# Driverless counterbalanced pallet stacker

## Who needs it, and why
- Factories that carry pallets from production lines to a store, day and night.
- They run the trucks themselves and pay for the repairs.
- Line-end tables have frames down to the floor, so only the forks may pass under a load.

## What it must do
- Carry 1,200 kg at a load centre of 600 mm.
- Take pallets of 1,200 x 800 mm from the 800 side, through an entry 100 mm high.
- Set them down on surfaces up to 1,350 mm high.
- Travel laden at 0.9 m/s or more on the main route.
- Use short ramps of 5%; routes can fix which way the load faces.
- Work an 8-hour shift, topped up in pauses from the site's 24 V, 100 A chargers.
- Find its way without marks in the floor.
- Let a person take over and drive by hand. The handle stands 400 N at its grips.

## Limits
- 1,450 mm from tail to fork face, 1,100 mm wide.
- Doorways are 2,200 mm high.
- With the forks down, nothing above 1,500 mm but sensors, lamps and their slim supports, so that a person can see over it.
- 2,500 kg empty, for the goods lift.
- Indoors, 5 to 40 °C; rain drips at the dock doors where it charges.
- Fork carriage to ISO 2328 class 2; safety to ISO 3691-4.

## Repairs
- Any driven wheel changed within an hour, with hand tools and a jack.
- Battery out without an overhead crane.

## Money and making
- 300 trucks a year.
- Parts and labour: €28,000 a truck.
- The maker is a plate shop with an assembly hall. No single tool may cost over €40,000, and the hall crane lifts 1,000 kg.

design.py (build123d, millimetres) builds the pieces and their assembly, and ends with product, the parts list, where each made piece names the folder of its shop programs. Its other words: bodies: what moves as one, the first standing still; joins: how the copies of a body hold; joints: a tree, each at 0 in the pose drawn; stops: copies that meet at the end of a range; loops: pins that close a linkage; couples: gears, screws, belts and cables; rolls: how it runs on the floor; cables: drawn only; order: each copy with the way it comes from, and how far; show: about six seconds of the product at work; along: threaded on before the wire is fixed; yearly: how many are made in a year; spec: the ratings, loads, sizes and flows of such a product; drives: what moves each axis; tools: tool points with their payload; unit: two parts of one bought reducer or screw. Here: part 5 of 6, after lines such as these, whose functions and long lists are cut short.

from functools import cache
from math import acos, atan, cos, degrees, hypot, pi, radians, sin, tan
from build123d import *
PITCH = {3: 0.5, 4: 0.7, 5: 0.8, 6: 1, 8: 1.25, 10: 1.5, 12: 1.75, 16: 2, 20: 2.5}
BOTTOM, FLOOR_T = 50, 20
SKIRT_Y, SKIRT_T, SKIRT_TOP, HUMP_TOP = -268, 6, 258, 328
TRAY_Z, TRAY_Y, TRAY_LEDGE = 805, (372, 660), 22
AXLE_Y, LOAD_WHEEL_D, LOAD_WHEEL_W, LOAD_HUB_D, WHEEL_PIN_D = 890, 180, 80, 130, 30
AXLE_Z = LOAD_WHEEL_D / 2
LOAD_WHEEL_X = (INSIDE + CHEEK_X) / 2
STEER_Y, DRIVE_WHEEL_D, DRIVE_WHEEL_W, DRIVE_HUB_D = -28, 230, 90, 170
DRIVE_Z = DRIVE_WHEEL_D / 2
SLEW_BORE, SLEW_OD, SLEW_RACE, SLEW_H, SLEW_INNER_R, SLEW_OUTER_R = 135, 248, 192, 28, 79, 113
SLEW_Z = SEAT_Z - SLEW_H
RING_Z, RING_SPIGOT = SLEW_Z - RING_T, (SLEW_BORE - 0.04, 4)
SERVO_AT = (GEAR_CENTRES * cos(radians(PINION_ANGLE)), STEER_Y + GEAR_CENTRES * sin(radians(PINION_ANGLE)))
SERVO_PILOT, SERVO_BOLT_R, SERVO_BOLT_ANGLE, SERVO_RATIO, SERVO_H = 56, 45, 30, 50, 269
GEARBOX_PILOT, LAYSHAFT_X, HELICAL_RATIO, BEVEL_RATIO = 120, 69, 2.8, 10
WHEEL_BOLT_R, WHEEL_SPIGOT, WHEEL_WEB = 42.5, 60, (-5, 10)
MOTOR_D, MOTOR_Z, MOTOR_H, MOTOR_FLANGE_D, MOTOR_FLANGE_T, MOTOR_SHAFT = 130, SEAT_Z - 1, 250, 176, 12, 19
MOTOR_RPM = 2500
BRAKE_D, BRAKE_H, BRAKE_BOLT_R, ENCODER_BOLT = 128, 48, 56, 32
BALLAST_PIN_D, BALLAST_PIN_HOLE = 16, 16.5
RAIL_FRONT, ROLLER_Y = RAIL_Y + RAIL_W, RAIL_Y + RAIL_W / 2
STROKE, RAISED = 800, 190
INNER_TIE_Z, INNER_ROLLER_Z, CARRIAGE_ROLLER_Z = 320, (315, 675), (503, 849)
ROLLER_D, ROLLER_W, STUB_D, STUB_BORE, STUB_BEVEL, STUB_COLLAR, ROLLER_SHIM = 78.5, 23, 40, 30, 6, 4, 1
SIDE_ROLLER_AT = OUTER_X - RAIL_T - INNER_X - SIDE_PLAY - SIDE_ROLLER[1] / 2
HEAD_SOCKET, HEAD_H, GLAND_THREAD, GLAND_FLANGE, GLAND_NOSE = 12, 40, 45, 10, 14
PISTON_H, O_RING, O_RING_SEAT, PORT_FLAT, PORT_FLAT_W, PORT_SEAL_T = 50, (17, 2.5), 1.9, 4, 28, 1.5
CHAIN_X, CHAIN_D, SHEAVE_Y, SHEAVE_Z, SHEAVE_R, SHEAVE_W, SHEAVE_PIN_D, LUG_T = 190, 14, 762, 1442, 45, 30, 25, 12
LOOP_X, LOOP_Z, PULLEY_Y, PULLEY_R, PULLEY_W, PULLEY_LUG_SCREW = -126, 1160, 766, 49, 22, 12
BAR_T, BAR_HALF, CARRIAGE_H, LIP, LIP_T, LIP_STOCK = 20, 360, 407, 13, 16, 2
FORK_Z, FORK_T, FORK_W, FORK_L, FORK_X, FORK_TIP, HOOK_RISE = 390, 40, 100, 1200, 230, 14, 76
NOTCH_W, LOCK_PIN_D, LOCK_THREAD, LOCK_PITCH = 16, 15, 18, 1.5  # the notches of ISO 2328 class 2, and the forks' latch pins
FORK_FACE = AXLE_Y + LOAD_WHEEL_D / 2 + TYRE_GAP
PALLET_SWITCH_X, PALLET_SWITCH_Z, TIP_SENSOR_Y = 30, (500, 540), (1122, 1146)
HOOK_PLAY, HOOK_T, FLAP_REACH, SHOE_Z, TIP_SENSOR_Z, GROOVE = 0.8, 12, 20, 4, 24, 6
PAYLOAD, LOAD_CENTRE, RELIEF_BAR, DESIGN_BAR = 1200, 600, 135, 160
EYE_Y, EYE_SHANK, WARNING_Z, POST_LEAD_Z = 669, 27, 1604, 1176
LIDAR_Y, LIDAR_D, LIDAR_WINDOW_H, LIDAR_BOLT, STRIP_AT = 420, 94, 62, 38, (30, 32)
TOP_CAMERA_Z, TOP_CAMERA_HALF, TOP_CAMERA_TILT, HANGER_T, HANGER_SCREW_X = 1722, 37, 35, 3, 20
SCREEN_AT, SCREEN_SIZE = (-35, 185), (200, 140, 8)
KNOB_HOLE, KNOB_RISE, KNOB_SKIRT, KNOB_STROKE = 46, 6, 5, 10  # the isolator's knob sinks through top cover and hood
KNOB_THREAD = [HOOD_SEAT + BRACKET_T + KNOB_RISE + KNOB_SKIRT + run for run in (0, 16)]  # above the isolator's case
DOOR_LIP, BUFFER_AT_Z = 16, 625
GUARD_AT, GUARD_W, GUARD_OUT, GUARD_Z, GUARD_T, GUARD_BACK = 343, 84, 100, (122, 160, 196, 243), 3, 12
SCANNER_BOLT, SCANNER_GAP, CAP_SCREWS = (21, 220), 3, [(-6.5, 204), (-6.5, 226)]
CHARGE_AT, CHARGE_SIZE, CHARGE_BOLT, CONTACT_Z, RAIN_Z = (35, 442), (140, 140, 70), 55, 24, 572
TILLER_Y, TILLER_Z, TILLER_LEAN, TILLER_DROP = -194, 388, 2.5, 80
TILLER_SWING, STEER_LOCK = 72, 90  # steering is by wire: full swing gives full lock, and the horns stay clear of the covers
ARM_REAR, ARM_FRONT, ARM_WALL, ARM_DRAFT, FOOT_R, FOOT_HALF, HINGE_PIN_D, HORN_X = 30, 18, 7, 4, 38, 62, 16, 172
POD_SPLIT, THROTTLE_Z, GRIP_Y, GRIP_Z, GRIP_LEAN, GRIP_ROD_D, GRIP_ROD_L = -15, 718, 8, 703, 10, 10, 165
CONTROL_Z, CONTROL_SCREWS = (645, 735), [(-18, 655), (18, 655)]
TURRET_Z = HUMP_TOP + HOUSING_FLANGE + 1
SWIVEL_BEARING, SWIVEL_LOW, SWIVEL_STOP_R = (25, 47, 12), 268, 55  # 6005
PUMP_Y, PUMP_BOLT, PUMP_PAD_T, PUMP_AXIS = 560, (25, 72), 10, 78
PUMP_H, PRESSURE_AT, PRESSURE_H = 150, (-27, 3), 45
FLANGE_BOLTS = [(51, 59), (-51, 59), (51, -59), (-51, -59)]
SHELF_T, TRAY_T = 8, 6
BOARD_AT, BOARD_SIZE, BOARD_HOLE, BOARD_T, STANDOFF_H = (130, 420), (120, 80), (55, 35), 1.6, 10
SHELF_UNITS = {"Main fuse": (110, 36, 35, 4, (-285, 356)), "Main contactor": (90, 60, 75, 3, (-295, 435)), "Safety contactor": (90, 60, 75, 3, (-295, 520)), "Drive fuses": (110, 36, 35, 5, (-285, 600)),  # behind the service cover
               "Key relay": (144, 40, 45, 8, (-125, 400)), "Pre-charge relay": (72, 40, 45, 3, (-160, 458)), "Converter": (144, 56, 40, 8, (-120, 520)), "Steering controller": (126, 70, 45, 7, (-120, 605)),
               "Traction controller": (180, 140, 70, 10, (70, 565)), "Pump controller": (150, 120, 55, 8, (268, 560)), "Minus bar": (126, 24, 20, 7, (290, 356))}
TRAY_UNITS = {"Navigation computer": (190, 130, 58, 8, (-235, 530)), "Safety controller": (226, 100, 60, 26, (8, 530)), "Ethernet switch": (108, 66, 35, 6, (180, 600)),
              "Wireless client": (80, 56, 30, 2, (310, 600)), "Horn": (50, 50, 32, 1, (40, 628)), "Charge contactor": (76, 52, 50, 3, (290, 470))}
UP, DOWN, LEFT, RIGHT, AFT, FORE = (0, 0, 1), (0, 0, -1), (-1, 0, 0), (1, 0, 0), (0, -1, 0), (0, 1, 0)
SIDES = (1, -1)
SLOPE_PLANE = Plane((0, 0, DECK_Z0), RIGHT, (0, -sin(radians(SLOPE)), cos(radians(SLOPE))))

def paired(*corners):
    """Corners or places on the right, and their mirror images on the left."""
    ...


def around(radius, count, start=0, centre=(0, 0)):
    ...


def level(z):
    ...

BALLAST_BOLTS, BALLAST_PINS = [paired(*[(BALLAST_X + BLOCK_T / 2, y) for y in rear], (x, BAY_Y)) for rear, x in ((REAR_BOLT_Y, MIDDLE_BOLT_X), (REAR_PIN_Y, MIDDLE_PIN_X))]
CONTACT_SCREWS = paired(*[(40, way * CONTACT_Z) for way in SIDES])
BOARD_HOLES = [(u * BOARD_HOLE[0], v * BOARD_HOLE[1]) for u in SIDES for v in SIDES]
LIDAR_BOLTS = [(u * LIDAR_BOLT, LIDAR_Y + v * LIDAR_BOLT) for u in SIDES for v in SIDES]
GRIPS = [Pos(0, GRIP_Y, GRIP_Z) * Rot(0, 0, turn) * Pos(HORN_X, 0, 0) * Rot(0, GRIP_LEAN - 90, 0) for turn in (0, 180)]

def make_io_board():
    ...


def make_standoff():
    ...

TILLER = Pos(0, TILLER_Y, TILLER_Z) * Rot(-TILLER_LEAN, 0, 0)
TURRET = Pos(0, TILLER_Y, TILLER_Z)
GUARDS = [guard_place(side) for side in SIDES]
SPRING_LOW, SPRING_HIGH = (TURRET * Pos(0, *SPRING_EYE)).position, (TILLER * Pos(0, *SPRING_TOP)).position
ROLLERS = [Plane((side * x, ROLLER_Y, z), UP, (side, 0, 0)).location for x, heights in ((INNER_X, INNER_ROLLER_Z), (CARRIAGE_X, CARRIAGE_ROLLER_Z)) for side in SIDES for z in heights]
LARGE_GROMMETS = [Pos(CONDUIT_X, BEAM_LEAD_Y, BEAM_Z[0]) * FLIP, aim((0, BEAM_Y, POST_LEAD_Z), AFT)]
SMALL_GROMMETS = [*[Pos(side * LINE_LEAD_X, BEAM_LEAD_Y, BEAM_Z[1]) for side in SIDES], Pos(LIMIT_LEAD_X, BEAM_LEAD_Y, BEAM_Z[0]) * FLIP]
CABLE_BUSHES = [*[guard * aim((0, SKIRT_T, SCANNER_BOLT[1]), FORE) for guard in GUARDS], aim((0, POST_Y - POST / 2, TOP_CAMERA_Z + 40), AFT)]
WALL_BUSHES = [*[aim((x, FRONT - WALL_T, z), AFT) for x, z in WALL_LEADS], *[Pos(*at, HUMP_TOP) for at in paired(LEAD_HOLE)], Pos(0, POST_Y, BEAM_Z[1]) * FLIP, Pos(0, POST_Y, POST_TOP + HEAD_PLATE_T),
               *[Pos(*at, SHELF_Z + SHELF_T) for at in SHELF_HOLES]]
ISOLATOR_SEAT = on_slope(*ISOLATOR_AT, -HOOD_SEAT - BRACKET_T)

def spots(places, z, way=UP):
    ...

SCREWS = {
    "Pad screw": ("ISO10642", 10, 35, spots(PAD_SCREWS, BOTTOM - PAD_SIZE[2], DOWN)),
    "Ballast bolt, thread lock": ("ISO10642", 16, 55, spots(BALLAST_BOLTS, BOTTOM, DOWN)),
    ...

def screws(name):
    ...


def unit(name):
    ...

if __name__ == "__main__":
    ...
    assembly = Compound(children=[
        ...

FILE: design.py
        unit("Steering controller"),  # Steering controller-1
        unit("Converter"),  # Converter-1
        unit("Pump controller"),  # Pump controller-1
        unit("Main contactor"),  # Main contactor-1
        unit("Safety contactor"),  # Safety contactor-1
        unit("Main fuse"),  # Main fuse-1
        unit("Drive fuses"),  # Drive fuses-1
        unit("Key relay"),  # Key relay-1
        unit("Pre-charge relay"),  # Pre-charge relay-1
        unit("Minus bar"),  # Minus bar-1
        unit("Navigation computer"),  # Navigation computer-1
        unit("Safety controller"),  # Safety controller-1
        unit("Ethernet switch"),  # Ethernet switch-1
        unit("Wireless client"),  # Wireless client-1
        unit("Horn"),  # Horn-1
        unit("Charge contactor"),  # Charge contactor-1
        *[Pos(*BOARD_AT, 0) * place * make_standoff() for place in spots(BOARD_HOLES, TRAY_Z + TRAY_T)],  # Standoff
        Pos(*BOARD_AT, TRAY_Z + TRAY_T + STANDOFF_H) * make_io_board(),  # IO board-1

        *screws("Pad screw"),  # Pad screw
        *screws("Ballast bolt, thread lock"),  # Ballast bolt, thread lock
        *screws("Side screw"),  # Side screw
        *screws("Wheel keeper screw, thread lock"),  # Wheel keeper screw, thread lock
        *screws("Wheel bolt, thread lock"),  # Wheel bolt, thread lock
        *screws("Gearbox bolt, thread lock"),  # Gearbox bolt, thread lock
        *screws("Slewing bolt, thread lock"),  # Slewing bolt, thread lock
        *screws("Motor screw"),  # Motor screw
        *screws("Flag screw"),  # Flag screw
        *screws("Brake screw"),  # Brake screw
        *screws("Encoder screw"),  # Encoder screw
        *screws("Servo screw"),  # Servo screw
        *screws("Pinion screw, thread lock"),  # Pinion screw, thread lock
        *screws("Stop screw"),  # Stop screw
        *screws("Centre sensor screw"),  # Centre sensor screw
        *screws("Swivel screw"),  # Swivel screw
        *screws("Cowl screw"),  # Cowl screw
        *screws("Cap screw"),  # Cap screw
        *screws("Arm cover screw, nylon patch"),  # Arm cover screw, nylon patch
        *screws("Hinge sensor screw"),  # Hinge sensor screw
        *screws("Pod screw"),  # Pod screw
        *screws("Mast bolt"),  # Mast bolt
        *screws("Anchor bolt"),  # Anchor bolt
        *screws("Sheave keeper screw, thread lock"),  # Sheave keeper screw, thread lock
        *screws("Cylinder screw, thread lock"),  # Cylinder screw, thread lock
        *screws("Piston screw, thread lock"),  # Piston screw, thread lock
        *screws("Rod screw, thread lock"),  # Rod screw, thread lock
        *screws("Pulley screw, thread lock"),  # Pulley screw, thread lock
        *screws("Pulley lug screw, thread lock"),  # Pulley lug screw, thread lock
        *screws("Pane screw, nylon patch"),  # Pane screw, nylon patch
        *screws("Fork stop screw, thread lock"),  # Fork stop screw, thread lock
        *screws("Height encoder screw, thread lock"),  # Height encoder screw, thread lock
        *screws("Pallet switch screw"),  # Pallet switch screw
        *screws("Junction screw"),  # Junction screw
        *screws("Tip sensor screw"),  # Tip sensor screw
        *screws("Bridge screw"),  # Bridge screw
        *screws("Clamp screw"),  # Clamp screw
        *screws("Service cover screw"),  # Service cover screw
        *screws("Beam screw"),  # Beam screw
        *screws("Limit switch screw"),  # Limit switch screw
        *screws("Post bolt"),  # Post bolt
        *screws("Lidar screw"),  # Lidar screw
        *screws("Hanger screw"),  # Hanger screw
        *screws("Top camera screw"),  # Top camera screw
        *screws("Head cover screw"),  # Head cover screw
        *screws("Warning lamp screw"),  # Warning lamp screw
        *screws("Guard bolt"),  # Guard bolt
        *screws("Scanner screw"),  # Scanner screw
        *screws("Guard cap screw"),  # Guard cap screw
        *screws("Bezel screw"),  # Bezel screw
        *screws("Low camera screw"),  # Low camera screw
        *screws("Charger screw"),  # Charger screw
        *screws("Contact screw"),  # Contact screw
        *screws("Rain hood screw"),  # Rain hood screw
        *screws("Slide screw, nylon patch"),  # Slide screw, nylon patch
        *screws("Retainer screw"),  # Retainer screw
        *screws("Latch screw"),  # Latch screw
        *screws("Catch screw"),  # Catch screw
        *screws("Pump screw"),  # Pump screw
        *screws("Pump flange screw"),  # Pump flange screw
        *screws("Shelf screw"),  # Shelf screw
        *screws("Tray screw"),  # Tray screw
        *screws("Controller screw"),  # Controller screw
        *screws("Electronics screw"),  # Electronics screw
        *screws("Board screw"),  # Board screw
        *screws("Deck screw"),  # Deck screw
        *screws("Panel screw"),  # Panel screw
        *screws("Screen screw"),  # Screen screw
        *screws("Top cover screw"),  # Top cover screw
        *screws("Dash screw, nylon patch"),  # Dash screw, nylon patch
        *screws("Trim screw"),  # Trim screw
    ])


# ---------------------------------------------------------------- Product

RED, GREY, STEEL, ZINC, ALU = "#d0283c paint", "#34373c paint", "steel", "zinc steel", "aluminium"
RED_PLASTIC, GREY_PLASTIC, BLACK, GREEN = "#d0283c plastic", "#41464d plastic", "black plastic", "#22d96a plastic"
S235, S355, DC01, C45, ALLOY, AL = "mild steel S235", "structural steel S355", "steel DC01", "steel C45", "alloy steel 42CrMo4", "aluminium 6061-T6"

MADE = [
    (S355, RED, "Floor, Right side, Left side, Bulkhead, Front wall, Drive plate, Drive web, Trim tab, Shelf ledge, Tray ledge, Leg, Wheel cheek, Wheel step, Wheel riser, Battery retainer"),
    (S235, RED, "Skirt, Guard back, Guard cap, Guard tray, Rain hood"),
    (DC01, RED, "Door rail, Battery door, Top cover, Camera bezel"), ("aluminium 5052-H32", RED, "Arm cover"),
    (S235, GREY, "Anti-tip pad, Post foot, Post, Post gusset, Head plate, Dash bracket"),
    (S355, GREY, "Mast foot, Outer rail, Mast tie, Top tie, Tie spacer, Cylinder stay, Inner rail, Inner tie, Mast crown, Sheave lug, Anchor block, Cylinder base, Cylinder tube, Cylinder head, "
                 "Upper carriage bar, Lower carriage bar, Roller plate, Back bar, Turret, Tiller lug"),
    (DC01, GREY, "Beam, Beam cap, Head cover, Deck, Deck cheek, Deck panel"),
    (S235, ZINC, "Keeper, Bearing spacer, Swivel spacer, Camera hanger"), (C45, ZINC, "Grip rod"),
    (S355, STEEL, "Load wheel hub, Drive wheel hub, Swivel housing"),
    (C45, STEEL, "Sheave, Sheave pin"),
    (ALLOY, RED, "Wheel pin"), (ALLOY, STEEL, "Ring gear, Hinge pin"), ("case-hardening steel 16MnCr5", STEEL, "Steering pinion"), (C45, "chrome", "Piston rod"), ("cast iron", "cast iron", "Gland, Piston"),
    ("aluminium A356", RED, "Tiller arm"), (AL, ALU, "Heat plate, Electronics tray"), ("acetal (POM)", BLACK, "Hinge cap"),
    ("ABS", GREY_PLASTIC, "Hood"), ("ABS", RED_PLASTIC, "Right trim, Left trim"),
    ("ABS", GREY_PLASTIC, "Dash, Pod body, Pod face, Tiller cowl"), ("ABS", RED_PLASTIC, "Throttle wing, Belly button, Camera holder"), ("rubber EPDM", "#41464d rubber", "Grip"),
    ("rubber NBR", "black rubber", "Battery buffer, Pump pad"), ("FR4", "#1c7a3c plastic", "IO board"),
    (S235, RED, "Tail ballast, Front ballast, Cable bridge"), (DC01, RED, "Service cover"), (S235, GREY, "Inner ballast, Outer ballast, Upper ballast, Middle ballast"),
    (S355, GREY, "Pulley lug, Pane boss"), ("PC", "clear", "Guard pane"), ("HDPE", BLACK, "Battery slide"), (S355, GREY, "Pane frame"), (S235, ZINC, "Steering flag")]


def thread(d, start, end, male=False, pitch=None):
    return {"male": male, "d": d, "pitch": pitch or PITCH[d], "from": list(start), "to": list(end)}


def tapped(d, depth, way, *points):
    return [thread(d, point, Vector(point) + Vector(way) * depth) for point in points]


def bought(name, material, finish, grams, *threads):
    return {"bought": name, "material": material, "finish": finish, "grams": grams, **({"threads": list(threads)} if threads else {})}


def barrel(d=22):
    return thread(d, (0, 0, 0), (0, 0, -24), True, 1)


GEARBOX = "bevel-helical wheel gearbox 28:1, 500 N m, for a wheel load of 16 kN on two tapered roller bearings, oil-filled, sealed"
TRACTION_MOTOR = f"AC traction motor 24 V 1.5 kW {MOTOR_RPM} rpm with encoder, thermistor and an oil seal on its shaft"
BRAKE, SLEWING, SERVO = "spring-applied brake 24 V 16 N m", "four-point slewing ring bearing 135 x 248 x 28, sealed", f"servo motor 24 V 400 W with planetary gearbox {SERVO_RATIO}:1, 110 N m, 5 kN radial, and absolute encoder"

WHEEL_BALLS, MAST_ROLLER, GAS_SPRING = "ball bearing 6306-2RS", "combined mast roller bearing 40 x 78.5 with side roller, sealed, 48 kN radial, 18 kN axial", "gas spring 10/22, 1300 N, with eyes, 248 long, its last 10 mm oil-damped to 20 mm/s"
TILLER_CONTROL, POWER_PACK = "tiller head control 24 V, CAN, with spring-centred throttle, belly switch, and lift, lower and horn keys", f"hydraulic power pack 24 V 2.2 kW, 9 l/min, {RELIEF_BAR} bar, with check, relief and lowering valves"
LIDAR, SCANNER, SCREEN, LOW_CAMERA = "navigation lidar 360 degrees 24 V 8 W, PoE", "safety laser scanner 275 degrees 24 V 4 W", "touch screen 7 inch 24 V 6 W", "depth camera USB 5 V 3 W"
STOP, ISOLATOR, CHARGE = "emergency stop button 22 mm, 2 NC", "battery isolator switch 400 A, mushroom knob", "charging contact block 24 V 100 A"
PORT_SEAL, TILLER_SENSOR = "bonded seal M16, 16.7 x 24 x 1.5, nitrile, 400 bar", "two-channel magnetic ring encoder 24 V"
LINE_LAMP, WARNING, PULLEY_UNIT = "red line lamp LED 24 V 6 W", "red warning lamp LED 24 V 6 W", "cable pulley 108 mm on a sealed ball bearing"
CONTACTOR, HINGE_ENCODER, SELECTOR = "contactor 24 V 400 A with mirror contact", "two-channel magnetic angle sensor 24 V for a through shaft, air gap 1 to 6", "selector switch 22 mm 24 V, two contacts"

BOUGHT = {
    "Ballast pin": {"bought": f"ISO2338 {BALLAST_PIN_D}x{2 * FLOOR_T}"}, "Slewing dowel": {"bought": "ISO2338 8x32"},
    "Anchor nut": {"bought": "ISO4032 M16"}, "Anchor lock nut": {"bought": "ISO4035 M16"}, "Cheek nut": {"bought": "CLINCH M6"}, "Deck nut": {"bought": "CLINCH M5"},
    "Swivel bearing inner ring": {"bought": "BEARING 6005"}, "Swivel bearing outer ring": {"bought": "BEARING 6005"},
    "Lower spring pin": {"bought": "ISO2338 8x32"}, "Upper spring pin": bought("hardened dowel pin 8 m6 x 80, steel, ISO 8734", "bearing steel 100Cr6", STEEL, 32),
    "Piston O-ring": {"bought": f"ORING {O_RING[0]}x{O_RING[1]}", "material": "rubber NBR"},
    "Port seal ring": bought(PORT_SEAL, "steel", ZINC, 2), "Port seal lip": bought(PORT_SEAL, "rubber NBR", "black rubber", 0.2),
    "Breather": bought("breather M5 with sintered filter", "brass", "brass", 2, thread(5, (0, 0, 0), (0, 0, -3.8), True)),
    "Roller shim": bought("shim ring DIN 988 40 x 50 x 1", "steel", STEEL, 6),
    "Load tyre": bought("polyurethane tread 180 x 80, bonded to the hub", "polyurethane rubber", "#b9b4a6 rubber", 1200),
    "Drive tyre": bought("polyurethane tread 230 x 90, bonded to the hub", "polyurethane rubber", "#2a2a2c rubber", 2100),
    "Wheel bearing inner ring": bought(WHEEL_BALLS, "steel", STEEL, 150), "Wheel bearing outer ring": bought(WHEEL_BALLS, "steel", STEEL, 200),
    "Wheel shim": bought("support washer DIN 988 30 x 42 x 2.5", "steel", STEEL, 13),
    "Gearbox case": bought(GEARBOX, "cast iron", GREY, 12000, *tapped(10, 20, DOWN, *[(*at, RING_Z) for at in around(SLEW_INNER_R, 4, 45)])),
    "Gearbox pinion": bought(GEARBOX, "steel", STEEL, 190), "Gearbox layshaft": bought(GEARBOX, "steel", STEEL, 1100), "Gearbox sealed bearing": bought(GEARBOX, "steel", STEEL, 290), "Gearbox tail bearing": bought(GEARBOX, "steel", STEEL, 170),
    "Gearbox wheel shaft": bought(GEARBOX, "steel", STEEL, 3300, *tapped(10, 12, UP, *[(*at, WHEEL_WEB[1]) for at in around(WHEEL_BOLT_R, 5)])),
    "Slewing inner ring": bought(SLEWING, "steel", STEEL, 3100, *tapped(8, SLEW_H - 1, UP, *[(*at, 0) for at in around(SLEW_INNER_R, 6)])),
    "Slewing outer ring": bought(SLEWING, "steel", STEEL, 3700, *tapped(10, SLEW_H - 1, UP, *[(*at, 1) for at in around(SLEW_OUTER_R, 6)])),
    "Traction motor case": bought(TRACTION_MOTOR, "aluminium", ALU, 2800, *tapped(6, 14, DOWN, *[(*at, MOTOR_H) for at in around(BRAKE_BOLT_R, 3, 30)])),
    "Traction motor stator": bought(TRACTION_MOTOR, "steel", "copper", 8500), "Traction motor rotor": bought(TRACTION_MOTOR, "steel", STEEL, 5400), "Traction motor bearing": bought(TRACTION_MOTOR, "steel", STEEL, 80),
    "Traction motor seal": bought(TRACTION_MOTOR, "rubber FKM", "black rubber", 12),
    "Brake body": bought(BRAKE, "steel", "blackened steel", 3000, *tapped(4, 10, DOWN, *paired((ENCODER_BOLT, 0, BRAKE_H)))), "Brake disc": bought(BRAKE, "steel", STEEL, 300),
    "Traction encoder": bought("two-channel safety encoder 24 V, hollow shaft", "aluminium", BLACK, 120),
    "Steering servo": bought(SERVO, "aluminium", "black paint", 4200), "Steering servo shaft": bought(SERVO, "steel", STEEL, 380, *tapped(8, 22, UP, (0, 0, RING_Z - HUMP_TOP + 0.5))),
    "Pinion washer": bought("mudguard washer 8.4 x 30 x 3", "steel", ZINC, 15), "Cylinder washer": bought("large washer ISO 7093 8.4 x 24 x 2", "steel", ZINC, 6), "Piston washer": bought("large washer ISO 7093 13 x 37 x 3", "steel", STEEL, 22),
    "Steering centre sensor": bought("inductive proximity switch 24 V, range 10 mm", "PBT", "#e07b1a plastic", 40), "Lift limit switch": bought("inductive limit switch 24 V, range 10 mm", "PBT", BLACK, 35),
    "Turret nut": bought("thin nut M24 x 1.5, 30 across flats, with thread lock", "steel", ZINC, 28, thread(24, (0, 0, 0), (0, 0, 10), pitch=1.5)),
    "Tiller angle sensor": bought(TILLER_SENSOR, "PBT", BLACK, 30), "Tiller magnet": bought(TILLER_SENSOR, "ferrite", "blackened steel", 2),
    "Hinge sensor": bought(HINGE_ENCODER, "PBT", BLACK, 25), "Hinge magnet": bought(HINGE_ENCODER, "ferrite", "blackened steel", 7),
    "Tiller buffer": bought("polyurethane buffer 12 x 20 x 8, 90 Shore A", "polyurethane rubber", "black rubber", 2),
    "Hinge bush": bought("wrapped bush 16 x 18 x 20, PTFE-lined", "bronze", "bronze", 8), "Sheave bush": bought("wrapped bush 25 x 28 x 30, PTFE-lined", "bronze", "bronze", 28),
    "Gas spring tube": bought(GAS_SPRING, "steel", "black paint", 130), "Gas spring rod": bought(GAS_SPRING, "steel", "chrome", 60), "Spring sleeve": bought("spacer sleeve 8.2 x 12 x 24", "PA6", BLACK, 2),
    "Tiller control": bought(TILLER_CONTROL, "PA6", BLACK, 160, *tapped(4, 10, FORE, (0, 3 - ARM_REAR, 698)), *tapped(4, 10, AFT, *[(x, ARM_FRONT - 3, z) for x, z in CONTROL_SCREWS])),
    "Throttle shaft": bought(TILLER_CONTROL, "steel", STEEL, 45),
    "Guide roller inner ring": bought(MAST_ROLLER, "steel", STEEL, 320), "Guide roller": bought(MAST_ROLLER, "steel", STEEL, 410), "Side roller": bought(MAST_ROLLER, "steel", STEEL, 29),
    "Roller stub": bought("weld-in stub 40 of the combined mast roller", S355, STEEL, 230),
    "Chain anchor": bought("leaf chain anchor M16 for BL534", "steel", "blackened steel", 220, thread(16, (0, 0, 0), (0, 0, -80), True)),
    "Rod wiper": bought("rod wiper 30 x 38 x 5, NBR", "rubber NBR", "black rubber", 3), "Piston seal": bought("piston U-cup seal 30 x 40 x 7, NBR", "rubber NBR", "black rubber", 4),
    "Piston guide ring": bought("guide ring 35 x 40 x 15", "acetal", "#c9c2a8 plastic", 6),
    "Rod bush": bought("wrapped bush 30 x 34 x 40, PTFE-lined", "bronze", "bronze", 62), "Rod sleeve": bought("spacer sleeve 12.5 x 17 x 37", "steel", ZINC, 30),
    "Rod washer": bought("hardened washer 13 x 37 x 3, slide-lacquered", "steel", "blackened steel", 22),
    "Pressure sensor": bought("pressure transmitter 250 bar, 24 V, two channels, M10 x 1", "stainless steel", "stainless steel", 60, thread(10, (0, 0, 0), (0, 0, -9), True, 1)),
    "Cable pulley hub": bought(PULLEY_UNIT, "steel", STEEL, 70), "Cable pulley": bought(PULLEY_UNIT, "PA6", BLACK, 160),
    "Fork": bought("forged fork arm 100 x 40 x 1200, ISO 2328 class 2A, tested to ISO 2330, with sensor shoe and lead grooves", ALLOY, GREY, 48000,
                   thread(LOCK_THREAD, *[(-LIP_T / 2, HOOK_RISE + CARRIAGE_H + rise, 0) for rise in (35, 0)], pitch=LOCK_PITCH), *tapped(5, 10, FORE, *[(y, TIP_SENSOR_Z, 0) for y in TIP_SENSOR_Y])),
    "Hose-burst valve": bought("hose-burst valve M16 x 1.5, 250 bar", "steel", ZINC, 100, thread(16, (0, 0, 0), (0, 0, -12), True, 1.5)),
    "Height encoder": bought("draw-wire encoder 2 m, 24 V, CAN", "aluminium", BLACK, 450), "Wire end": bought("draw-wire end stud M6 with swivel and rubber stop", "steel", ZINC, 12, thread(6, (0, 0, 0), (0, 0, 12), True)),
    "Fork lock pin": bought(f"spring-loaded fork latch pin {LOCK_PIN_D}, M{LOCK_THREAD} x {LOCK_PITCH}", "steel", "blackened steel", 100, thread(LOCK_THREAD, (0, 0, 0), (0, 0, -20), True, LOCK_PITCH)),
    "Fork tip sensor": bought("photoelectric sensor 24 V", "zinc", BLACK, 120),
    "Pallet switch": bought(f"pallet flap switch 24 V, trips after 5 of its {FLAP_REACH} mm", "PA6", BLACK, 180, *tapped(5, 12, FORE, *[(0, 0, z) for z in PALLET_SWITCH_Z])),
    "Junction box": bought("sensor distribution box, 4 x M12, 24 V", "PBT", BLACK, 150),
    "Beam lamp": bought("green signal lamp LED 24 V 2 W", "PC", GREEN, 60, thread(22, (0, 0, 0), (0, 0, -14), True, 1)),
    "Line lamp": bought(LINE_LAMP, "aluminium", "black paint", 260, thread(10, (0, 0, 0), (0, 0, -18), True)), "Line lamp lens": bought(LINE_LAMP, "PC", "#ff2438 plastic", 25),
    "Warning lamp": bought(WARNING, "aluminium", "black paint", 280, *tapped(6, 14, UP, (0, 0, 0))), "Warning lamp lens": bought(WARNING, "PC", "#ff2438 plastic", 35),
    "Lifting eye": bought("lifting eye bolt M16", "steel", GREY, 290, thread(16, (0, 0, 0), (0, 0, -EYE_SHANK), True)),
    "Lidar base": bought(LIDAR, "aluminium", BLACK, 700, *tapped(5, 12, UP, *[(x, y - LIDAR_Y, 0) for x, y in LIDAR_BOLTS])), "Lidar window": bought(LIDAR, "PC", "#c4182c plastic", 220), "Lidar cap": bought(LIDAR, "PC", BLACK, 50),
    "Status strip": bought("green LED strip 24 V 1 W, self-adhesive", "PC", GREEN, 4),
    "Top camera": bought("time-of-flight camera 24 V 8 W, PoE", "aluminium", "#5d7fb4 paint", 260, *[t for side in SIDES for t in tapped(5, 10, (-side, 0, 0), (side * TOP_CAMERA_HALF, 0, 0))]),
    "Touch screen": bought(SCREEN, "ABS", BLACK, 620, *tapped(4, 7, UP, *paired((SCREEN_SIZE[0] / 2 - 7, 0, 0)))), "Touch screen glass": bought(SCREEN, "glass", "#dfe9f2 plastic", 40),
    "Selector switch": bought(SELECTOR, "stainless steel", "stainless steel", 45, barrel()), "Selector knob": bought(SELECTOR, "PA6", BLACK, 5),
    "Push button": bought("push button 22 mm 24 V", "stainless steel", "stainless steel", 45, barrel()), "Pilot lamp": bought("green pilot lamp LED 22 mm 24 V 0.5 W", "PC", GREEN, 20, barrel()),
    "Antenna": bought("Wi-Fi dome antenna", "ABS", BLACK, 70, thread(22, (0, 0, 0), (0, 0, -10), True, 1)),
    "Stop button": bought(STOP, "PA6", "#e8cf2a plastic", 45, barrel()), "Stop button head": bought(STOP, "PA6", RED_PLASTIC, 15),
    "Key switch": bought("key switch 22 mm 24 V, off and on, three contacts", "zinc", BLACK, 60, barrel()), "Service socket": bought("Ethernet panel socket 22 mm with cap", "PA6", BLACK, 25, barrel()),
    "Battery gauge": bought("battery gauge and hour meter 24 V, CAN", "ABS", "#2a2d31 plastic", 70, barrel(30)),
    "Gauge nut": bought("panel nut M30 x 1", "PA6", BLACK, 3, thread(30, (0, 0, 0), (0, 0, 6), pitch=1)), "Panel nut": bought("panel nut M22 x 1", "PA6", BLACK, 2, thread(22, (0, 0, 0), (0, 0, 6), pitch=1)),
    "Isolator": bought(ISOLATOR, "PA6", BLACK, 455, thread(16, (0, 0, 0), (0, 0, 9), True, 1)),
    "Isolator plunger": bought(ISOLATOR, "steel", STEEL, 25, thread(8, *[(0, 0, z) for z in KNOB_THREAD], True)),
    "Isolator knob": bought(ISOLATOR, "PA6", RED_PLASTIC, 45, *tapped(8, 16, UP, (0, 0, KNOB_SKIRT))),
    "Isolator nut": bought("panel nut M16 x 1", "brass", "nickel", 7, thread(16, (0, 0, 0), (0, 0, 4), pitch=1)),
    "Deck shim": bought("slotted shim 30 x 25 x 2, from a set", "stainless steel", "stainless steel", 10),
    "Door latch": bought("flush pull with captive screw seat", "zinc", "black paint", 120), "Door catch": bought("turn-button door catch", "stainless steel", "stainless steel", 70),
    "Safety scanner": bought(SCANNER, "aluminium", "#22262e paint", 330, *tapped(5, 12, AFT, *paired((SCANNER_BOLT[0], 0, SCANNER_BOLT[1] - GUARD_Z[2])))),
    "Safety scanner window": bought(SCANNER, "PC", "#101012 plastic", 90),
    "Low camera": bought(LOW_CAMERA, "aluminium", ALU, 65, *tapped(3, 6, UP, *paired((22.5, 0, 0)))), "Low camera window": bought(LOW_CAMERA, "glass", "#101012 plastic", 6),
    "Charging block": bought(CHARGE, "PA6", "#2fae66 plastic", 1100, *tapped(5, 14, DOWN, *[(*at, CHARGE_SIZE[2] - 6) for at in CONTACT_SCREWS])), "Charging contact": bought(CHARGE, "copper", "copper", 180),
    "Battery": bought("sealed lithium iron phosphate battery 24 V 300 Ah, 400 A peak, with BMS (protection, thermistors, CAN), pull and socket", "steel", "#26282b paint", 72000),
    "Battery plug": bought("battery plug 350 A with handle and pilot contacts", "PA6", "#8d9196 plastic", 420),
    "Pump block": bought(POWER_PACK, "aluminium", ALU, 4600, *[t for side in SIDES for y, z in FLANGE_BOLTS for t in tapped(6, 14, (-side, 0, 0), (side * 40, y, PUMP_AXIS + z))],
                         thread(10, (*PRESSURE_AT, PUMP_H), (*PRESSURE_AT, PUMP_H - 12), pitch=1)),
    "Pump motor": bought(POWER_PACK, "steel", "black paint", 11500), "Oil tank": bought(POWER_PACK, "PP", "#e4e0d2 plastic", 3400),
    "Traction controller": bought("AC traction motor controller 24 V 250 A with key input and safe torque off", "aluminium", BLACK, 1900), "Steering controller": bought("steering controller 24 V 40 A with key input and safe torque off", "aluminium", BLACK, 380),
    "Converter": bought("isolated DC-DC converter 24 V to 24 V 10 A, fused outputs", "aluminium", ALU, 350), "Pump controller": bought("DC pump motor controller 24 V 200 A with key and enable inputs and proportional valve output", "aluminium", BLACK, 1100),
    "Main contactor": bought(CONTACTOR, "PA6", BLACK, 900), "Safety contactor": bought(CONTACTOR, "PA6", BLACK, 900), "Charge contactor": bought("contactor 24 V 100 A", "PA6", BLACK, 380),
    "Main fuse": bought("covered fuse holder with slow fuses 355 A, 125 A and 20 A", "PA6", BLACK, 180), "Drive fuses": bought("covered fuse holder with slow fuses 160 A, 160 A, 50 A and 5 A", "PA6", BLACK, 160),
    "Minus bar": bought("covered busbar 400 A, seven studs", "PA6", BLACK, 230),
    "Key relay": bought("relay 24 V 40 A with 20 s off-delay and five outputs", "PA6", BLACK, 160), "Pre-charge relay": bought("pre-charge relay 24 V 10 A with resistor 10 ohm 50 W", "aluminium", ALU, 140),
    "Navigation computer": bought("navigation computer 24 V 40 W with IMU, passively cooled", "aluminium", "#4b5058 paint", 1700), "Safety controller": bought("safety controller 24 V 8 W with encoder inputs and 2 A safe outputs", "PA6", "#e8cf2a plastic", 820),
    "Ethernet switch": bought("Ethernet switch, 5 ports, 24 V 3 W, with 60 W of PoE", "aluminium", "#4b5058 paint", 260), "Wireless client": bought("Wi-Fi client 24 V 4 W, PoE", "aluminium", "#4b5058 paint", 180), "Horn": bought("buzzer 24 V 2 W", "ABS", BLACK, 50),
    "Collar bush": bought("collar bush 6.4 x 8.6 x 3", "steel", "blackened steel", 2), "Pane bush": bought("collar bush 6.4 x 8.6 x 4", "steel", ZINC, 2), "Large grommet": bought("rubber grommet 22 x 28", "rubber", "black rubber", 3),
    "Small grommet": bought("rubber grommet 4.5 x 10", "rubber", "black rubber", 1), "Cable bush": bought("rubber cable bush 16 x 20", "rubber", "black rubber", 1),
    "Wall bush": bought("rubber cable bush 18 x 24", "rubber", "black rubber", 4), "Cable gland": bought("elbow cable gland M16 x 1.5", "PA6", BLACK, 20, thread(16, (0, 0, 0), (0, 0, -8), True, 1.5)),
    "Entry liner": bought("rubber edge liner 16 x 3", "rubber", "black rubber", 6), "Cable clamp": bought("two-part cable clamp, six ways", "PA6", BLACK, 20),
    "Standoff": bought("hexagon standoff M3 x 10, male-female", "brass", "brass", 2, thread(3, (0, 0, 0), (0, 0, -6), True), *tapped(3, 7, DOWN, (0, 0, STANDOFF_H)))}

PIECES = {name: {"folder": name.lower().replace(" ", "_").replace("-", "_"), "material": material, "finish": finish} for material, finish, names in MADE for name in names.split(", ")}
PIECES["Cylinder head"]["threads"] = [thread(GLAND_THREAD, (0, 0, HEAD_H), (0, 0, HEAD_SOCKET), pitch=1.5)]
PIECES["Gland"]["threads"] = [thread(GLAND_THREAD, (0, 0, -4), (0, 0, -22), True, 1.5)]
PIECES["Turret"]["threads"] = [thread(24, (0, 0, SWIVEL_LOW - TURRET_Z - 12), (0, 0, SWIVEL_LOW - TURRET_Z + 1), True, 1.5)]
PIECES.update(BOUGHT)
PIECES.update({name: {"bought": f"{standard} M{d}x{length}"} for name, (standard, d, length, _) in SCREWS.items()})
PIECES["Ballast bolt, thread lock"] = bought("countersunk socket screw M16 x 55, 10.9", "steel", ZINC, 100, thread(16, (0, 0, -10), (0, 0, -55), True))


def of(name, *numbers):
    """Copies by number; without numbers, all of a screw."""
    return [f"{name}-{k}" for k in numbers or range(1, len(SCREWS[name][3]) + 1)]


def first(names, count=1):
    """The first copies of each of these pieces."""
    return [f"{name}-{k + 1}" for name in names.split("; ") for k in range(count)]


def joined(kind, base, *others):
    return [[other, base, kind] for other in others]


def pairs(kind, one, other, count):
    return [[f"{one}-{k + 1}", f"{other}-{k + 1}", kind] for k in range(count)]


def put(copies, way=UP, travel=100):
    return {"put": [copies] if isinstance(copies, str) else copies, "from": [round(c, 5) for c in Vector(way).normalized()], "travel": travel}


def group(name, *steps):
    return {"group": name, "steps": [{"put": steps[0]["put"]}, *steps[1:]]}


def axis_of(place):
    return place.z_axis.direction


def drive_in(name, *numbers):
    """The steps that put these screws in, one for each direction."""
    _, _, length, places = SCREWS[name]
    ways = {}
    for k in numbers or range(1, len(places) + 1):
        ways.setdefault(tuple(round(c, 5) + 0 for c in axis_of(places[k - 1])), []).append(k)
    return [put(of(name, *ks), way, length + 4) for way, ks in ways.items()]


def push_in(name, places):
    return [put(f"{name}-{k}", axis_of(place), 20) for k, place in enumerate(places, 1)]


def roller_on(k, way):
    return put([f"Guide roller inner ring-{k}", f"Guide roller-{k}", f"Side roller-{k}"], way, 30)


def anchor_in(k):
    return [group(f"anchor {k}", put(f"Chain anchor-{k}"), put(f"Anchor lock nut-{k}", DOWN, 60)), put(f"@anchor {k}"), put(f"Anchor nut-{k}", DOWN, 60)]


HANDS = [(1, RIGHT, LEFT), (2, LEFT, RIGHT)]  # copy number, outward, inward
SLOPE_UP, ARM_UP, ARM_FORE = SLOPE_PLANE.z_dir, axis_of(TILLER), TILLER.y_axis.direction
SPRING_WAY = (SPRING_HIGH - SPRING_LOW).normalized()

BODIES = {
    "frame": ["Floor-1"],  # the battery is unplugged and slides out, and its door lifts off once the pull's screw is out and the catch turned aside; both are drawn in place
    "steering": [*first("Gearbox case; Gearbox sealed bearing; Gearbox tail bearing; Ring gear; Slewing inner ring; Traction motor case; Traction motor stator; Traction motor seal; Steering flag; Brake body; Traction encoder"), *first("Traction motor bearing", 2),
                 *of("Gearbox bolt, thread lock"), *of("Motor screw"), *of("Flag screw"), *of("Brake screw"), *of("Encoder screw")],
    "drive wheel": [*first("Drive wheel hub; Drive tyre; Gearbox wheel shaft"), *of("Wheel bolt, thread lock")],
    "layshaft": ["Gearbox layshaft-1"],
    "traction rotor": first("Traction motor rotor; Gearbox pinion; Brake disc"),
    "steering pinion": first("Steering servo shaft; Steering pinion; Pinion washer; Pinion screw, thread lock"),
    **{f"{hand} load wheel": [f"Load wheel hub-{k}", f"Load tyre-{k}", *of("Wheel bearing outer ring", 2 * k - 1, 2 * k)] for k, hand in ((1, "right"), (2, "left"))},
    "inner mast": [*first("Inner tie; Mast crown; Pulley lug; Cable pulley hub; Pulley screw, thread lock"),
                   *first("Inner rail; Sheave pin; Piston rod; Rod sleeve; Piston; Piston O-ring; Piston seal; Piston guide ring; Piston washer; Piston screw, thread lock; Rod screw, thread lock; Pulley lug screw, thread lock", 2),
                   *first("Sheave lug; Rod washer; Roller stub; Roller shim; Guide roller inner ring; Sheave keeper screw, thread lock", 4), *of("Keeper", 3, 4)],
    **{f"{hand} sheave": [f"Sheave-{k}", f"Sheave bush-{k}"] for k, hand in ((1, "right"), (2, "left"))},
    "cable pulley": ["Cable pulley-1"],
    # The forks slide along the bars from notch to notch; they, their sprung lock pins and the pallet flaps are drawn at rest
    "carriage": [*first("Upper carriage bar; Lower carriage bar; Back bar; Junction box; Wire end"), *first("Roller plate; Fork; Fork lock pin; Fork tip sensor; Pallet switch", 2), *of("Fork stop screw, thread lock"),
                 *of("Roller stub", 5, 6, 7, 8), *of("Roller shim", 5, 6, 7, 8), *of("Guide roller inner ring", 5, 6, 7, 8), *of("Chain anchor", 3, 4), *of("Anchor nut", 3, 4), *of("Anchor lock nut", 3, 4),
                 *of("Pallet switch screw"), *of("Junction screw"), *of("Tip sensor screw")],
    **{f"roller {k}": [f"Guide roller-{k}"] for k in range(1, 9)}, **{f"side roller {k}": [f"Side roller-{k}"] for k in range(1, 9)},
    "turret": [*first("Turret; Turret nut; Swivel spacer; Tiller magnet; Hinge pin; Lower spring pin; Hinge sensor"), *first("Swivel bearing inner ring; Tiller lug; Tiller buffer; Hinge cap; Cap screw; Hinge sensor screw", 2), *of("Collar bush", 3, 4)],
    "tiller": [*first("Tiller arm; Arm cover; Upper spring pin; Pod body; Pod face; Tiller control; Hinge magnet; Belly button; Pod screw"), *first("Hinge bush; Spring sleeve; Grip; Grip rod", 2), *of("Arm cover screw, nylon patch")],
    "throttle": ["Throttle shaft-1", *first("Throttle wing", 2)],
    "spring rod": ["Gas spring rod-1"], "spring tube": ["Gas spring tube-1"], "isolator knob": first("Isolator plunger; Isolator knob")}

JOINS = [
    *joined("weld", "Floor-1", *first("Right side; Left side; Front wall; Skirt; Front ballast"), *first("Bulkhead; Drive web; Leg; Tail ballast", 2)),
    *pairs("weld", "Outer ballast", "Inner ballast", 2), *pairs("weld", "Upper ballast", "Inner ballast", 2),
    *joined("press", "Floor-1", *first("Ballast pin", len(BALLAST_PINS))), *joined("press", "Slewing outer ring-1", *first("Slewing dowel", 2)),
    *joined("weld", "Drive plate-1", *first("Bulkhead; Skirt"), *first("Drive web", 2)),
    *[join for k, side in ((1, "Right side-1"), (2, "Left side-1")) for join in joined("weld", side, "Front wall-1", *first("Bulkhead", 2), *of("Trim tab", 2 * k - 1, 2 * k), f"Shelf ledge-{k}", f"Tray ledge-{k}", f"Leg-{k}", f"Wheel step-{k}")],
    *joined("weld", "Front wall-1", *first("Leg", 2)), *joined("weld", "Right side-1", "Door rail-1"),
    *pairs("weld", "Wheel step", "Leg", 2), *pairs("weld", "Wheel cheek", "Wheel step", 2), *pairs("weld", "Wheel riser", "Leg", 2), *pairs("weld", "Wheel riser", "Wheel cheek", 2),
    *pairs("glue", "Load tyre", "Load wheel hub", 2), *pairs("glue", "Drive tyre", "Drive wheel hub", 1),  # the treads are cast onto the primed hubs
    *[[f"Wheel bearing outer ring-{k + 1}", f"Load wheel hub-{k // 2 + 1}", "press"] for k in range(4)],
    *joined("press", "Traction motor rotor-1", "Gearbox pinion-1", "Brake disc-1"),  # the disc slides on a spline
    *joined("glue", "Swivel housing-1", "Tiller angle sensor-1"), *joined("press", "Swivel housing-1", *first("Swivel bearing outer ring", 2)), *joined("glue", "Turret-1", "Tiller magnet-1"), *joined("weld", "Turret-1", *first("Tiller lug", 2)),
    *pairs("glue", "Tiller buffer", "Tiller lug", 2), *[join for lug in first("Tiller lug", 2) for join in joined("press", lug, "Hinge pin-1", "Lower spring pin-1")], *joined("press", "Tiller arm-1", "Upper spring pin-1"),
    *joined("press", "Tiller arm-1", *first("Hinge bush", 2)), *pairs("press", "Sheave bush", "Sheave", 2), *pairs("press", "Rod wiper", "Gland", 2), *pairs("press", "Rod bush", "Gland", 2),  # sold oversize, and drawn as fitted
    *joined("glue", "Tiller arm-1", "Hinge magnet-1", *first("Grip rod", 2)), *pairs("glue", "Grip", "Grip rod", 2),
    *joined("glue", "Throttle shaft-1", *first("Throttle wing", 2)), *joined("glue", "Tiller control-1", "Belly button-1"),  # the button rides on the switch's plunger, which is drawn at rest
    *joined("weld", "Mast foot-1", *first("Outer rail", 2)), *pairs("weld", "Cylinder stay", "Outer rail", 2), *[[f"Pane boss-{k + 1}", f"Outer rail-{k // 2 + 1}", "weld"] for k in range(4)],
    *[[f"Tie spacer-{k + 1}", other, "weld"] for k in range(6) for other in (f"Outer rail-{k % 2 + 1}", ("Mast tie-1", "Mast tie-2", "Top tie-1")[k // 2])],
    *joined("weld", "Inner tie-1", *first("Inner rail", 2)), *joined("weld", "Mast crown-1", *first("Inner rail", 2), *first("Sheave lug", 4)),
    *[[f"Roller stub-{k + 1}", ("Inner rail-1", "Inner rail-2", "Roller plate-1", "Roller plate-2")[k // 2], "weld"] for k in range(8)], *pairs("press", "Guide roller inner ring", "Roller stub", 8),
    *pairs("weld", "Cylinder base", "Cylinder tube", 2), *pairs("weld", "Cylinder head", "Cylinder tube", 2),
    *[join for plate in first("Roller plate", 2) for join in joined("weld", plate, *first("Upper carriage bar; Lower carriage bar; Back bar"))], *joined("weld", "Back bar-1", "Lower carriage bar-1"),
    *joined("weld", "Beam-1", *first("Beam cap", 2)), *joined("weld", "Post-1", *first("Post foot; Post gusset; Head plate")), *joined("weld", "Post foot-1", "Post gusset-1"), *joined("glue", "Head cover-1", "Status strip-1"),
    *[join for cheek in first("Deck cheek", 2) for join in joined("weld", cheek, "Deck-1", "Dash bracket-1")],
    *[[f"Cheek nut-{k + 1}", f"Deck cheek-{k // 2 + 1}", "press"] for k in range(4)], *joined("press", "Deck-1", *first("Deck nut", 4)),
    # Rubber grommets and bushes are drawn at the size that their holes squeeze them to
    *joined("press", "Skirt-1", *first("Cable bush", 2)), *joined("glue", "Front wall-1", "Entry liner-1"), *joined("press", "Beam-1", *first("Large grommet", 2), *first("Small grommet", 3)),
    *joined("press", "Post-1", "Cable bush-3"), *[[f"Wall bush-{k}", wall, "press"] for k, wall in enumerate(["Front wall-1"] * 3 + ["Drive plate-1"] * 2 + ["Post foot-1", "Head plate-1"] + ["Heat plate-1"] * 3, 1)],
    *pairs("weld", "Guard tray", "Guard back", 2), *joined("glue", "Battery retainer-1", "Battery buffer-1"), *joined("glue", "Left side-1", "Battery buffer-2"), *[["Battery-1", strip, "rests"] for strip in first("Battery slide", 2)],
    *joined("press", "Battery-1", "Battery plug-1")]  # its contacts grip by their springs


def hinge(name, on, moves, at, axis, **more):
    return {"name": name, "type": "hinge", "on": on, "moves": moves, "at": list(at), "axis": list(axis), **more}


def slide(name, on, moves, at, axis, **more):
    return {**hinge(name, on, moves, at, axis, **more), "type": "slide"}


WHEEL_SPEED = int(6 * MOTOR_RPM / (HELICAL_RATIO * BEVEL_RATIO))  # degrees a second: 1.07 m/s
LIFT_RANGE = [-RAISED, STROKE - RAISED]
LOAD_POINTS = [[side * FORK_X, FORK_FACE + LOAD_CENTRE, FORK_Z + FORK_T] for side in SIDES]
JOINTS = [
    hinge("steering", "frame", "steering", (0, STEER_Y, SLEW_Z + SLEW_H / 2), UP, range=[-STEER_LOCK, STEER_LOCK]),  # the controller's range; the stop screws stand a few degrees beyond it
    hinge("drive wheel", "steering", "drive wheel", (0, STEER_Y, DRIVE_Z), LEFT),
    hinge("layshaft", "steering", "layshaft", (LAYSHAFT_X, STEER_Y, DRIVE_Z + 85), UP),
    hinge("traction rotor", "steering", "traction rotor", (0, STEER_Y, MOTOR_Z), UP),
    hinge("steering pinion", "frame", "steering pinion", (*SERVO_AT, HUMP_TOP), UP),
    *[hinge(f"{hand} load wheel", "frame", f"{hand} load wheel", (side * LOAD_WHEEL_X, AXLE_Y, AXLE_Z), LEFT) for side, hand in zip(SIDES, ("right", "left"))],
    slide("lift", "frame", "inner mast", (0, ROLLER_Y, INNER_ROLLER_Z[0]), UP, range=LIFT_RANGE),
    slide("carriage", "inner mast", "carriage", (0, ROLLER_Y, CARRIAGE_ROLLER_Z[0]), UP, range=LIFT_RANGE),
    *[hinge(f"{hand} sheave", "inner mast", f"{hand} sheave", (side * CHAIN_X, SHEAVE_Y, SHEAVE_Z), RIGHT) for side, hand in zip(SIDES, ("right", "left"))],
    hinge("cable pulley", "inner mast", "cable pulley", (LOOP_X, PULLEY_Y, SHEAVE_Z), RIGHT),
    *[hinge(f"roller {k + 1}", "inner mast" if k < 4 else "carriage", f"roller {k + 1}", (place * level(STUB_COLLAR + ROLLER_W / 2)).position, RIGHT) for k, place in enumerate(ROLLERS)],
    *[hinge(f"side roller {k + 1}", "inner mast" if k < 4 else "carriage", f"side roller {k + 1}", (place * level(SIDE_ROLLER_AT)).position, FORE) for k, place in enumerate(ROLLERS)],
    slide("isolator", "frame", "isolator knob", ISOLATOR_SEAT.position, SLOPE_UP, range=[-KNOB_STROKE, 0], holds_by=first("Isolator; Isolator plunger")),  # the switch's own detent keeps it on or off
    hinge("tiller swivel", "frame", "turret", (0, TILLER_Y, TURRET_Z), UP, range=[-TILLER_SWING, TILLER_SWING], holds_by="hand"),
    hinge("tiller", "turret", "tiller", TURRET.position, RIGHT, range=[0, TILLER_DROP], holds_by="hand"),  # let go, it is raised by the gas spring
    hinge("throttle", "tiller", "throttle", (TILLER * Pos(0, POD_SPLIT, THROTTLE_Z)).position, RIGHT, range=[-20, 20], holds_by="hand"),  # let go, it is centred by the control's own spring
    hinge("spring eye", "turret", "spring rod", SPRING_LOW, RIGHT),
    slide("gas spring", "spring rod", "spring tube", SPRING_LOW + SPRING_WAY * 90, SPRING_WAY)]

# Each weldment is jigged, welded and coated before its first bought part goes on.
# Chains, hoses and leads go in as their ends are reached, and have no steps
ORDER = [
    {"put": ["Floor-1"]}, put(first("Leg", 2)), put("Right side-1", RIGHT), put("Left side-1", LEFT), put(first("Bulkhead; Drive web", 2)[:2], UP, 800), put("Front wall-1", UP, 800), put(first("Drive web", 2), UP, 300),
    put(first("Tail ballast", 2), UP, 300), put("Front ballast-1", UP, 800), put("Drive plate-1"), put("Skirt-1", AFT, 150),
    *[step for k, out, into in HANDS for step in (put([*of("Trim tab", 2 * k - 1, 2 * k), f"Shelf ledge-{k}", f"Tray ledge-{k}"], into, 60), put(f"Wheel step-{k}", out), put(f"Wheel cheek-{k}", out), put(f"Wheel riser-{k}"))],
    put("Door rail-1", RIGHT), put(first("Anti-tip pad", 2), DOWN, 25), *drive_in("Pad screw"), *drive_in("Side screw"),
    put(first("Ballast pin", len(BALLAST_PINS)), UP, 30), put("Entry liner-1", UP, 40),

    *[step for k, out, into in HANDS for step in (
        group(f"load wheel {k}", put(f"Load wheel hub-{k}"), put(f"Load tyre-{k}", out), put([f"Wheel bearing inner ring-{2 * k - 1}", f"Wheel bearing outer ring-{2 * k - 1}"], RIGHT, 30), put(f"Bearing spacer-{k}", LEFT, 80),
              put([f"Wheel bearing inner ring-{2 * k}", f"Wheel bearing outer ring-{2 * k}"], LEFT, 30)),
        put(f"@load wheel {k}", FORE, 200), put(of("Wheel shim", 2 * k - 1, 2 * k), FORE, 130), put(f"Wheel pin-{k}", out, 150), put(f"Keeper-{k}", UP, 40))],
    *drive_in("Wheel keeper screw, thread lock"),

    *[step for k, guard in enumerate(GUARDS, 1) for step in (
        group(f"guard {k}", put(f"Guard back-{k}"), put(f"Guard tray-{k}", -guard.y_axis.direction),
              {"put": [f"Safety scanner-{k}", f"Safety scanner window-{k}"], "path": [list(guard.y_axis.direction * -8), [0, 0, 100]]}, *drive_in("Scanner screw", 2 * k - 1, 2 * k),
              put(f"Guard cap-{k}"), *drive_in("Guard cap screw", *range(4 * k - 3, 4 * k + 1))),
        put(f"@guard {k}", -guard.y_axis.direction))],
    *drive_in("Guard bolt"), *push_in("Cable bush", CABLE_BUSHES)[:2], *push_in("Wall bush", WALL_BUSHES)[:5],
    group("low camera", put("Camera holder-1"), put(first("Low camera; Low camera window"), AFT, 30), *drive_in("Low camera screw")), put("Camera bezel-1", AFT, 30), put("@low camera", AFT, 40), *drive_in("Bezel screw"),
    put([*first("Charging block"), *first("Charging contact", 2)], LEFT), *drive_in("Contact screw"), *drive_in("Charger screw"), put("Rain hood-1", LEFT), *drive_in("Rain hood screw"),

    # Ring gear, slewing inner ring and motor close the gearbox's oil room: their three joints are degreased and laid in anaerobic flange sealant, on the spigots and round each bolt hole
    group("drive unit", put(first("Gearbox case; Gearbox layshaft; Gearbox wheel shaft; Gearbox sealed bearing; Gearbox tail bearing")), put("Ring gear-1"),
          group("slewing ring", put(first("Slewing outer ring; Slewing inner ring")), put(first("Slewing dowel", 2), UP, 20)),  # pressed with the outer ring flat on the anvil
          put("@slewing ring"), *drive_in("Gearbox bolt, thread lock"),
          group("drive wheel", put("Drive wheel hub-1"), put("Drive tyre-1", LEFT)), put("@drive wheel", LEFT, 160), *drive_in("Wheel bolt, thread lock")),
    put("@drive unit", DOWN, 320), *drive_in("Slewing bolt, thread lock"), *drive_in("Stop screw"), put("Steering centre sensor-1"), *drive_in("Centre sensor screw"),
    group("steering gear", put(first("Steering servo; Steering servo shaft")), put("Steering pinion-1", DOWN, 30), put("Pinion washer-1", DOWN, 10), *drive_in("Pinion screw, thread lock")),
    put("@steering gear", UP, 600), *drive_in("Servo screw"),
    group("traction motor", put([*first("Traction motor case; Traction motor stator; Traction motor rotor; Traction motor seal"), *first("Traction motor bearing", 2)]),
          put("Gearbox pinion-1", DOWN, 30), put("Steering flag-1", FORE, 60)),  # the pinion is pressed on with the shaft's free end on the anvil, so that the bearings take no force
    put("@traction motor", UP, 650), *drive_in("Motor screw"), *drive_in("Flag screw"),
    put(first("Brake body; Brake disc"), UP, 300), *drive_in("Brake screw"), put("Traction encoder-1", UP, 250), *drive_in("Encoder screw"),
    group("swivel", put("Swivel housing-1"), put(first("Swivel bearing inner ring; Swivel bearing outer ring"), UP, 20), put("Swivel spacer-1", DOWN, 90), put(["Swivel bearing inner ring-2", "Swivel bearing outer ring-2"], DOWN, 40)),
    put("@swivel"), *drive_in("Swivel screw"), put("Tiller cowl-1", UP, 150), put(first("Collar bush", 2), UP, 10), *drive_in("Cowl screw"),

    group("mast", put("Mast foot-1"), put(first("Outer rail", 2)), put(first("Tie spacer", 6), AFT, 40), put([*first("Mast tie", 2), "Top tie-1", *first("Pane boss", 4)], AFT, 40), *[put(f"Cylinder stay-{k}", out) for k, out, _ in HANDS],
          put("Height encoder-1"), *drive_in("Height encoder screw, thread lock"),

          *[step for k, _, _ in HANDS for step in (
              group(f"cylinder {k}", put(f"Cylinder tube-{k}"), put(f"Cylinder base-{k}", DOWN, 20), put(f"Cylinder head-{k}", UP, 20),
                    group(f"ram {k}", put(f"Piston-{k}"), put(f"Piston O-ring-{k}", UP, 10), put(f"Piston rod-{k}", UP, 20), put(f"Piston guide ring-{k}", DOWN, 50), put(f"Piston seal-{k}", DOWN, 20),
                          put(f"Piston washer-{k}", DOWN, 10), *drive_in("Piston screw, thread lock", k)),
                    put(f"@ram {k}", UP, 750), group(f"gland {k}", put(f"Gland-{k}"), put(f"Rod bush-{k}", UP, 50), put(f"Rod wiper-{k}", UP, 10)), put(f"@gland {k}", UP, 300)),
              put(f"@cylinder {k}", UP, 1260))],
          put(first("Cylinder washer", 2), DOWN, 10), *drive_in("Cylinder screw, thread lock"), put(first("Breather", 2), FORE, 10),
          *[put([f"Port seal ring-{k}", f"Port seal lip-{k}"], AFT, 10) for k in (1, 2)], put(first("Hose-burst valve", 2), AFT, 20),
          group("inner mast", put(first("Inner rail", 2)), put("Inner tie-1", AFT, 40), put("Mast crown-1"), put(first("Sheave lug", 4), DOWN, 40), *[put(of("Roller stub", 2 * k - 1, 2 * k), out, 20) for k, out, _ in HANDS],
                *[step for k, out, into in HANDS for step in (
                    put(of("Roller shim", 2 * k - 1, 2 * k), out, 30), *[roller_on(n, out) for n in (2 * k - 1, 2 * k)],
                    group(f"sheave {k}", put(f"Sheave-{k}"), put(f"Sheave bush-{k}", out, 40)), put(f"@sheave {k}", DOWN, 100), put(f"Sheave pin-{k}", into, 70), put(f"Keeper-{k + 2}", FORE, 110))],
                *drive_in("Sheave keeper screw, thread lock"),
                group("cable pulley", put("Pulley lug-1"), put(first("Cable pulley hub; Cable pulley"), LEFT, 30), *drive_in("Pulley screw, thread lock")), put("@cable pulley", DOWN, 120), *drive_in("Pulley lug screw, thread lock"),
                group("carriage", put("Lower carriage bar-1"), put(first("Roller plate", 2), AFT), put("Back bar-1", AFT, 120), put("Upper carriage bar-1", FORE),
                      *[put(of("Roller stub", 2 * k + 3, 2 * k + 4), out, 20) for k, out, _ in HANDS],
                      *[step for k, out, _ in HANDS for step in (put(of("Roller shim", 2 * k + 3, 2 * k + 4), out, 30), *[roller_on(n, out) for n in (2 * k + 3, 2 * k + 4)])],
                      put(first("Pallet switch", 2), FORE), *drive_in("Pallet switch screw"), put("Junction box-1"), *drive_in("Junction screw"), put("Wire end-1", DOWN, 20), *anchor_in(3), *anchor_in(4)),
                put("@carriage", DOWN, 700)),
          put(first("Rod washer", 2), UP, 10), put("@inner mast", UP, 1300), put(first("Rod sleeve", 2), UP, 40), put(of("Rod washer", 3, 4), UP, 10), *drive_in("Rod screw, thread lock"),
          put(first("Anchor block", 2), FORE, 150), *drive_in("Anchor bolt"), *anchor_in(1), *anchor_in(2), put("Cable gland-1", FORE, 20)),
    put("@mast", UP, 850), *drive_in("Mast bolt"),

    *[step for k, out, into in HANDS for step in (group(f"ballast {k}", put(f"Inner ballast-{k}"), put(f"Outer ballast-{k}", out, 50), put(f"Upper ballast-{k}", into, 50)), put(f"@ballast {k}", UP, 800))],
    put("Middle ballast-1", UP, 800), *drive_in("Ballast bolt, thread lock"), put(first("Battery slide", 2), UP, 300), *drive_in("Slide screw, nylon patch"),
    put(first("Pump pad", 2), UP, 800), group("power pack", put(first("Pump block; Pump motor; Oil tank")), *drive_in("Pump flange screw"), put("Pressure sensor-1", UP, 20)), put("@power pack", UP, 800), *drive_in("Pump screw"),
    put("Heat plate-1", UP, 350), *drive_in("Shelf screw"), *push_in("Wall bush", WALL_BUSHES)[7:], put([f"{name}-1" for name in SHELF_UNITS], UP, 350), *drive_in("Controller screw"),
    put("Cable bridge-1", UP, 50), *drive_in("Bridge screw"),
    put("Electronics tray-1"), *drive_in("Tray screw"), put([f"{name}-1" for name in TRAY_UNITS]), *drive_in("Electronics screw"), put(first("Standoff", 4), UP, 20), put("IO board-1", UP, 30), *drive_in("Board screw"),
    put("Service cover-1", LEFT, 30), *drive_in("Service cover screw"), put("Cable clamp-1", UP, 30), *drive_in("Clamp screw"),
    put("Battery buffer-2", RIGHT, 30), put("Battery-1", RIGHT, 850), {"put": ["Battery plug-1"], "path": [[0, 0, 24], [150, 0, 0]]},
    group("retainer", put("Battery retainer-1"), put("Battery buffer-1", LEFT, 20)), put("@retainer", RIGHT, 40), *drive_in("Retainer screw"),
    {"put": ["Battery door-1"], "path": [[0, 0, DOOR_LIP - 2], [60, 0, 0]]}, put("Door latch-1", RIGHT, 20), *drive_in("Latch screw"), put("Door catch-1", RIGHT, 30), *drive_in("Catch screw"),

    group("deck", put("Deck-1"), put(first("Deck nut", 4), -SLOPE_UP, 10), *[step for k, out, into in HANDS for step in (put(f"Deck cheek-{k}", out, 30), put(of("Cheek nut", 2 * k - 1, 2 * k), into, 10))], put("Dash bracket-1", AFT),
          *[step for k, out, into in HANDS for step in (put([f"Stop button-{k}", f"Stop button head-{k}"], out, 50), put(f"Panel nut-{k}", into, 45))], put("Antenna-1", UP, 50), put("Panel nut-9", DOWN, 45),
          put(first("Isolator; Isolator plunger"), -SLOPE_UP, 60), put("Isolator nut-1", SLOPE_UP, 40)),
    put("@deck", UP, 180), put(first("Deck shim", 4), UP, 30), *drive_in("Deck screw"),
    group("panel", put("Deck panel-1"), put(first("Touch screen; Touch screen glass"), SLOPE_UP, 50), *drive_in("Screen screw"),
          *[put([f"Selector switch-{k}", f"Selector knob-{k}"], SLOPE_UP, 50) for k in (1, 2)], put(first("Push button; Pilot lamp"), SLOPE_UP, 50), put(of("Panel nut", 5, 6, 7, 8), -SLOPE_UP, 45)),
    put("@panel", SLOPE_UP, 50), *drive_in("Panel screw"),
    put("Hood-1", UP, 700), put("Top cover-1", SLOPE_UP, 40), *drive_in("Top cover screw"), put("Isolator knob-1", SLOPE_UP, 30),
    group("dash", put("Dash-1"), put(first("Key switch; Service socket; Battery gauge"), AFT, 80), put([*of("Panel nut", 10, 11), "Gauge nut-1"], FORE, 40)), put("@dash", AFT, 80), *drive_in("Dash screw, nylon patch"),
    put("Right trim-1", (1, -0.3, 0), 60), put("Left trim-1", (-1, -0.3, 0), 60), *[put(of("Collar bush", 2 * k + 3, 2 * k + 4), out, 10) for k, out, _ in HANDS], *drive_in("Trim screw"),

    group("tiller", put("Turret-1"), put(first("Tiller lug", 2)), put(first("Tiller buffer", 2), AFT, 20), put(first("Gas spring rod; Gas spring tube"), AFT, 60), put("Lower spring pin-1", RIGHT, 60),
          put("Hinge sensor-1", RIGHT, 20), *drive_in("Hinge sensor screw"), group("arm", put("Tiller arm-1"), put("Hinge magnet-1", ARM_FORE, 60), put(first("Spring sleeve", 2), ARM_FORE, 40)),
          put("@arm", -ARM_FORE, 100), put("Hinge pin-1", RIGHT, 140), *[put(f"Hinge bush-{k}", out, 30) for k, out, _ in HANDS], put("Upper spring pin-1", RIGHT, 100),
          *[put(copy, out, 20) for k, out, _ in HANDS for copy in (f"Hinge cap-{k}", f"Collar bush-{k + 2}")], *drive_in("Cap screw"),
          put("Pod body-1", ARM_FORE, 50), put(first("Grip", 2), ARM_FORE, 40), *[put(f"Grip rod-{k}", -axis_of(TILLER * place), GRIP_ROD_L) for k, place in enumerate(GRIPS, 1)],
          put(first("Tiller control; Throttle shaft"), -ARM_FORE, 60),
          put("Arm cover-1", ARM_FORE, 20), *drive_in("Arm cover screw, nylon patch"),
          put("Pod face-1", -ARM_FORE, 30), *drive_in("Pod screw"), *[put(f"Throttle wing-{k}", out, 20) for k, out, _ in HANDS], put("Belly button-1", ARM_UP, 30)),
    {"put": ["@tiller"], "path": [[0, 0, 82], [0, -160, 0]]}, put("Turret nut-1", DOWN, 250), put(first("Tiller magnet; Tiller angle sensor"), DOWN, 240),

    group("beam", put("Beam-1"), *[put(f"Beam cap-{k}", out, 20) for k, out, _ in HANDS], *push_in("Large grommet", LARGE_GROMMETS), *push_in("Small grommet", SMALL_GROMMETS), put(first("Beam lamp", 2), AFT, 30), put(of("Panel nut", 3, 4), FORE, 70)),
    put("@beam", AFT, 80), *drive_in("Beam screw"), put("Lift limit switch-1", DOWN, 30), *drive_in("Limit switch screw"), *[put([f"Line lamp-{k}", f"Line lamp lens-{k}"], UP, 30) for k in (1, 2)],
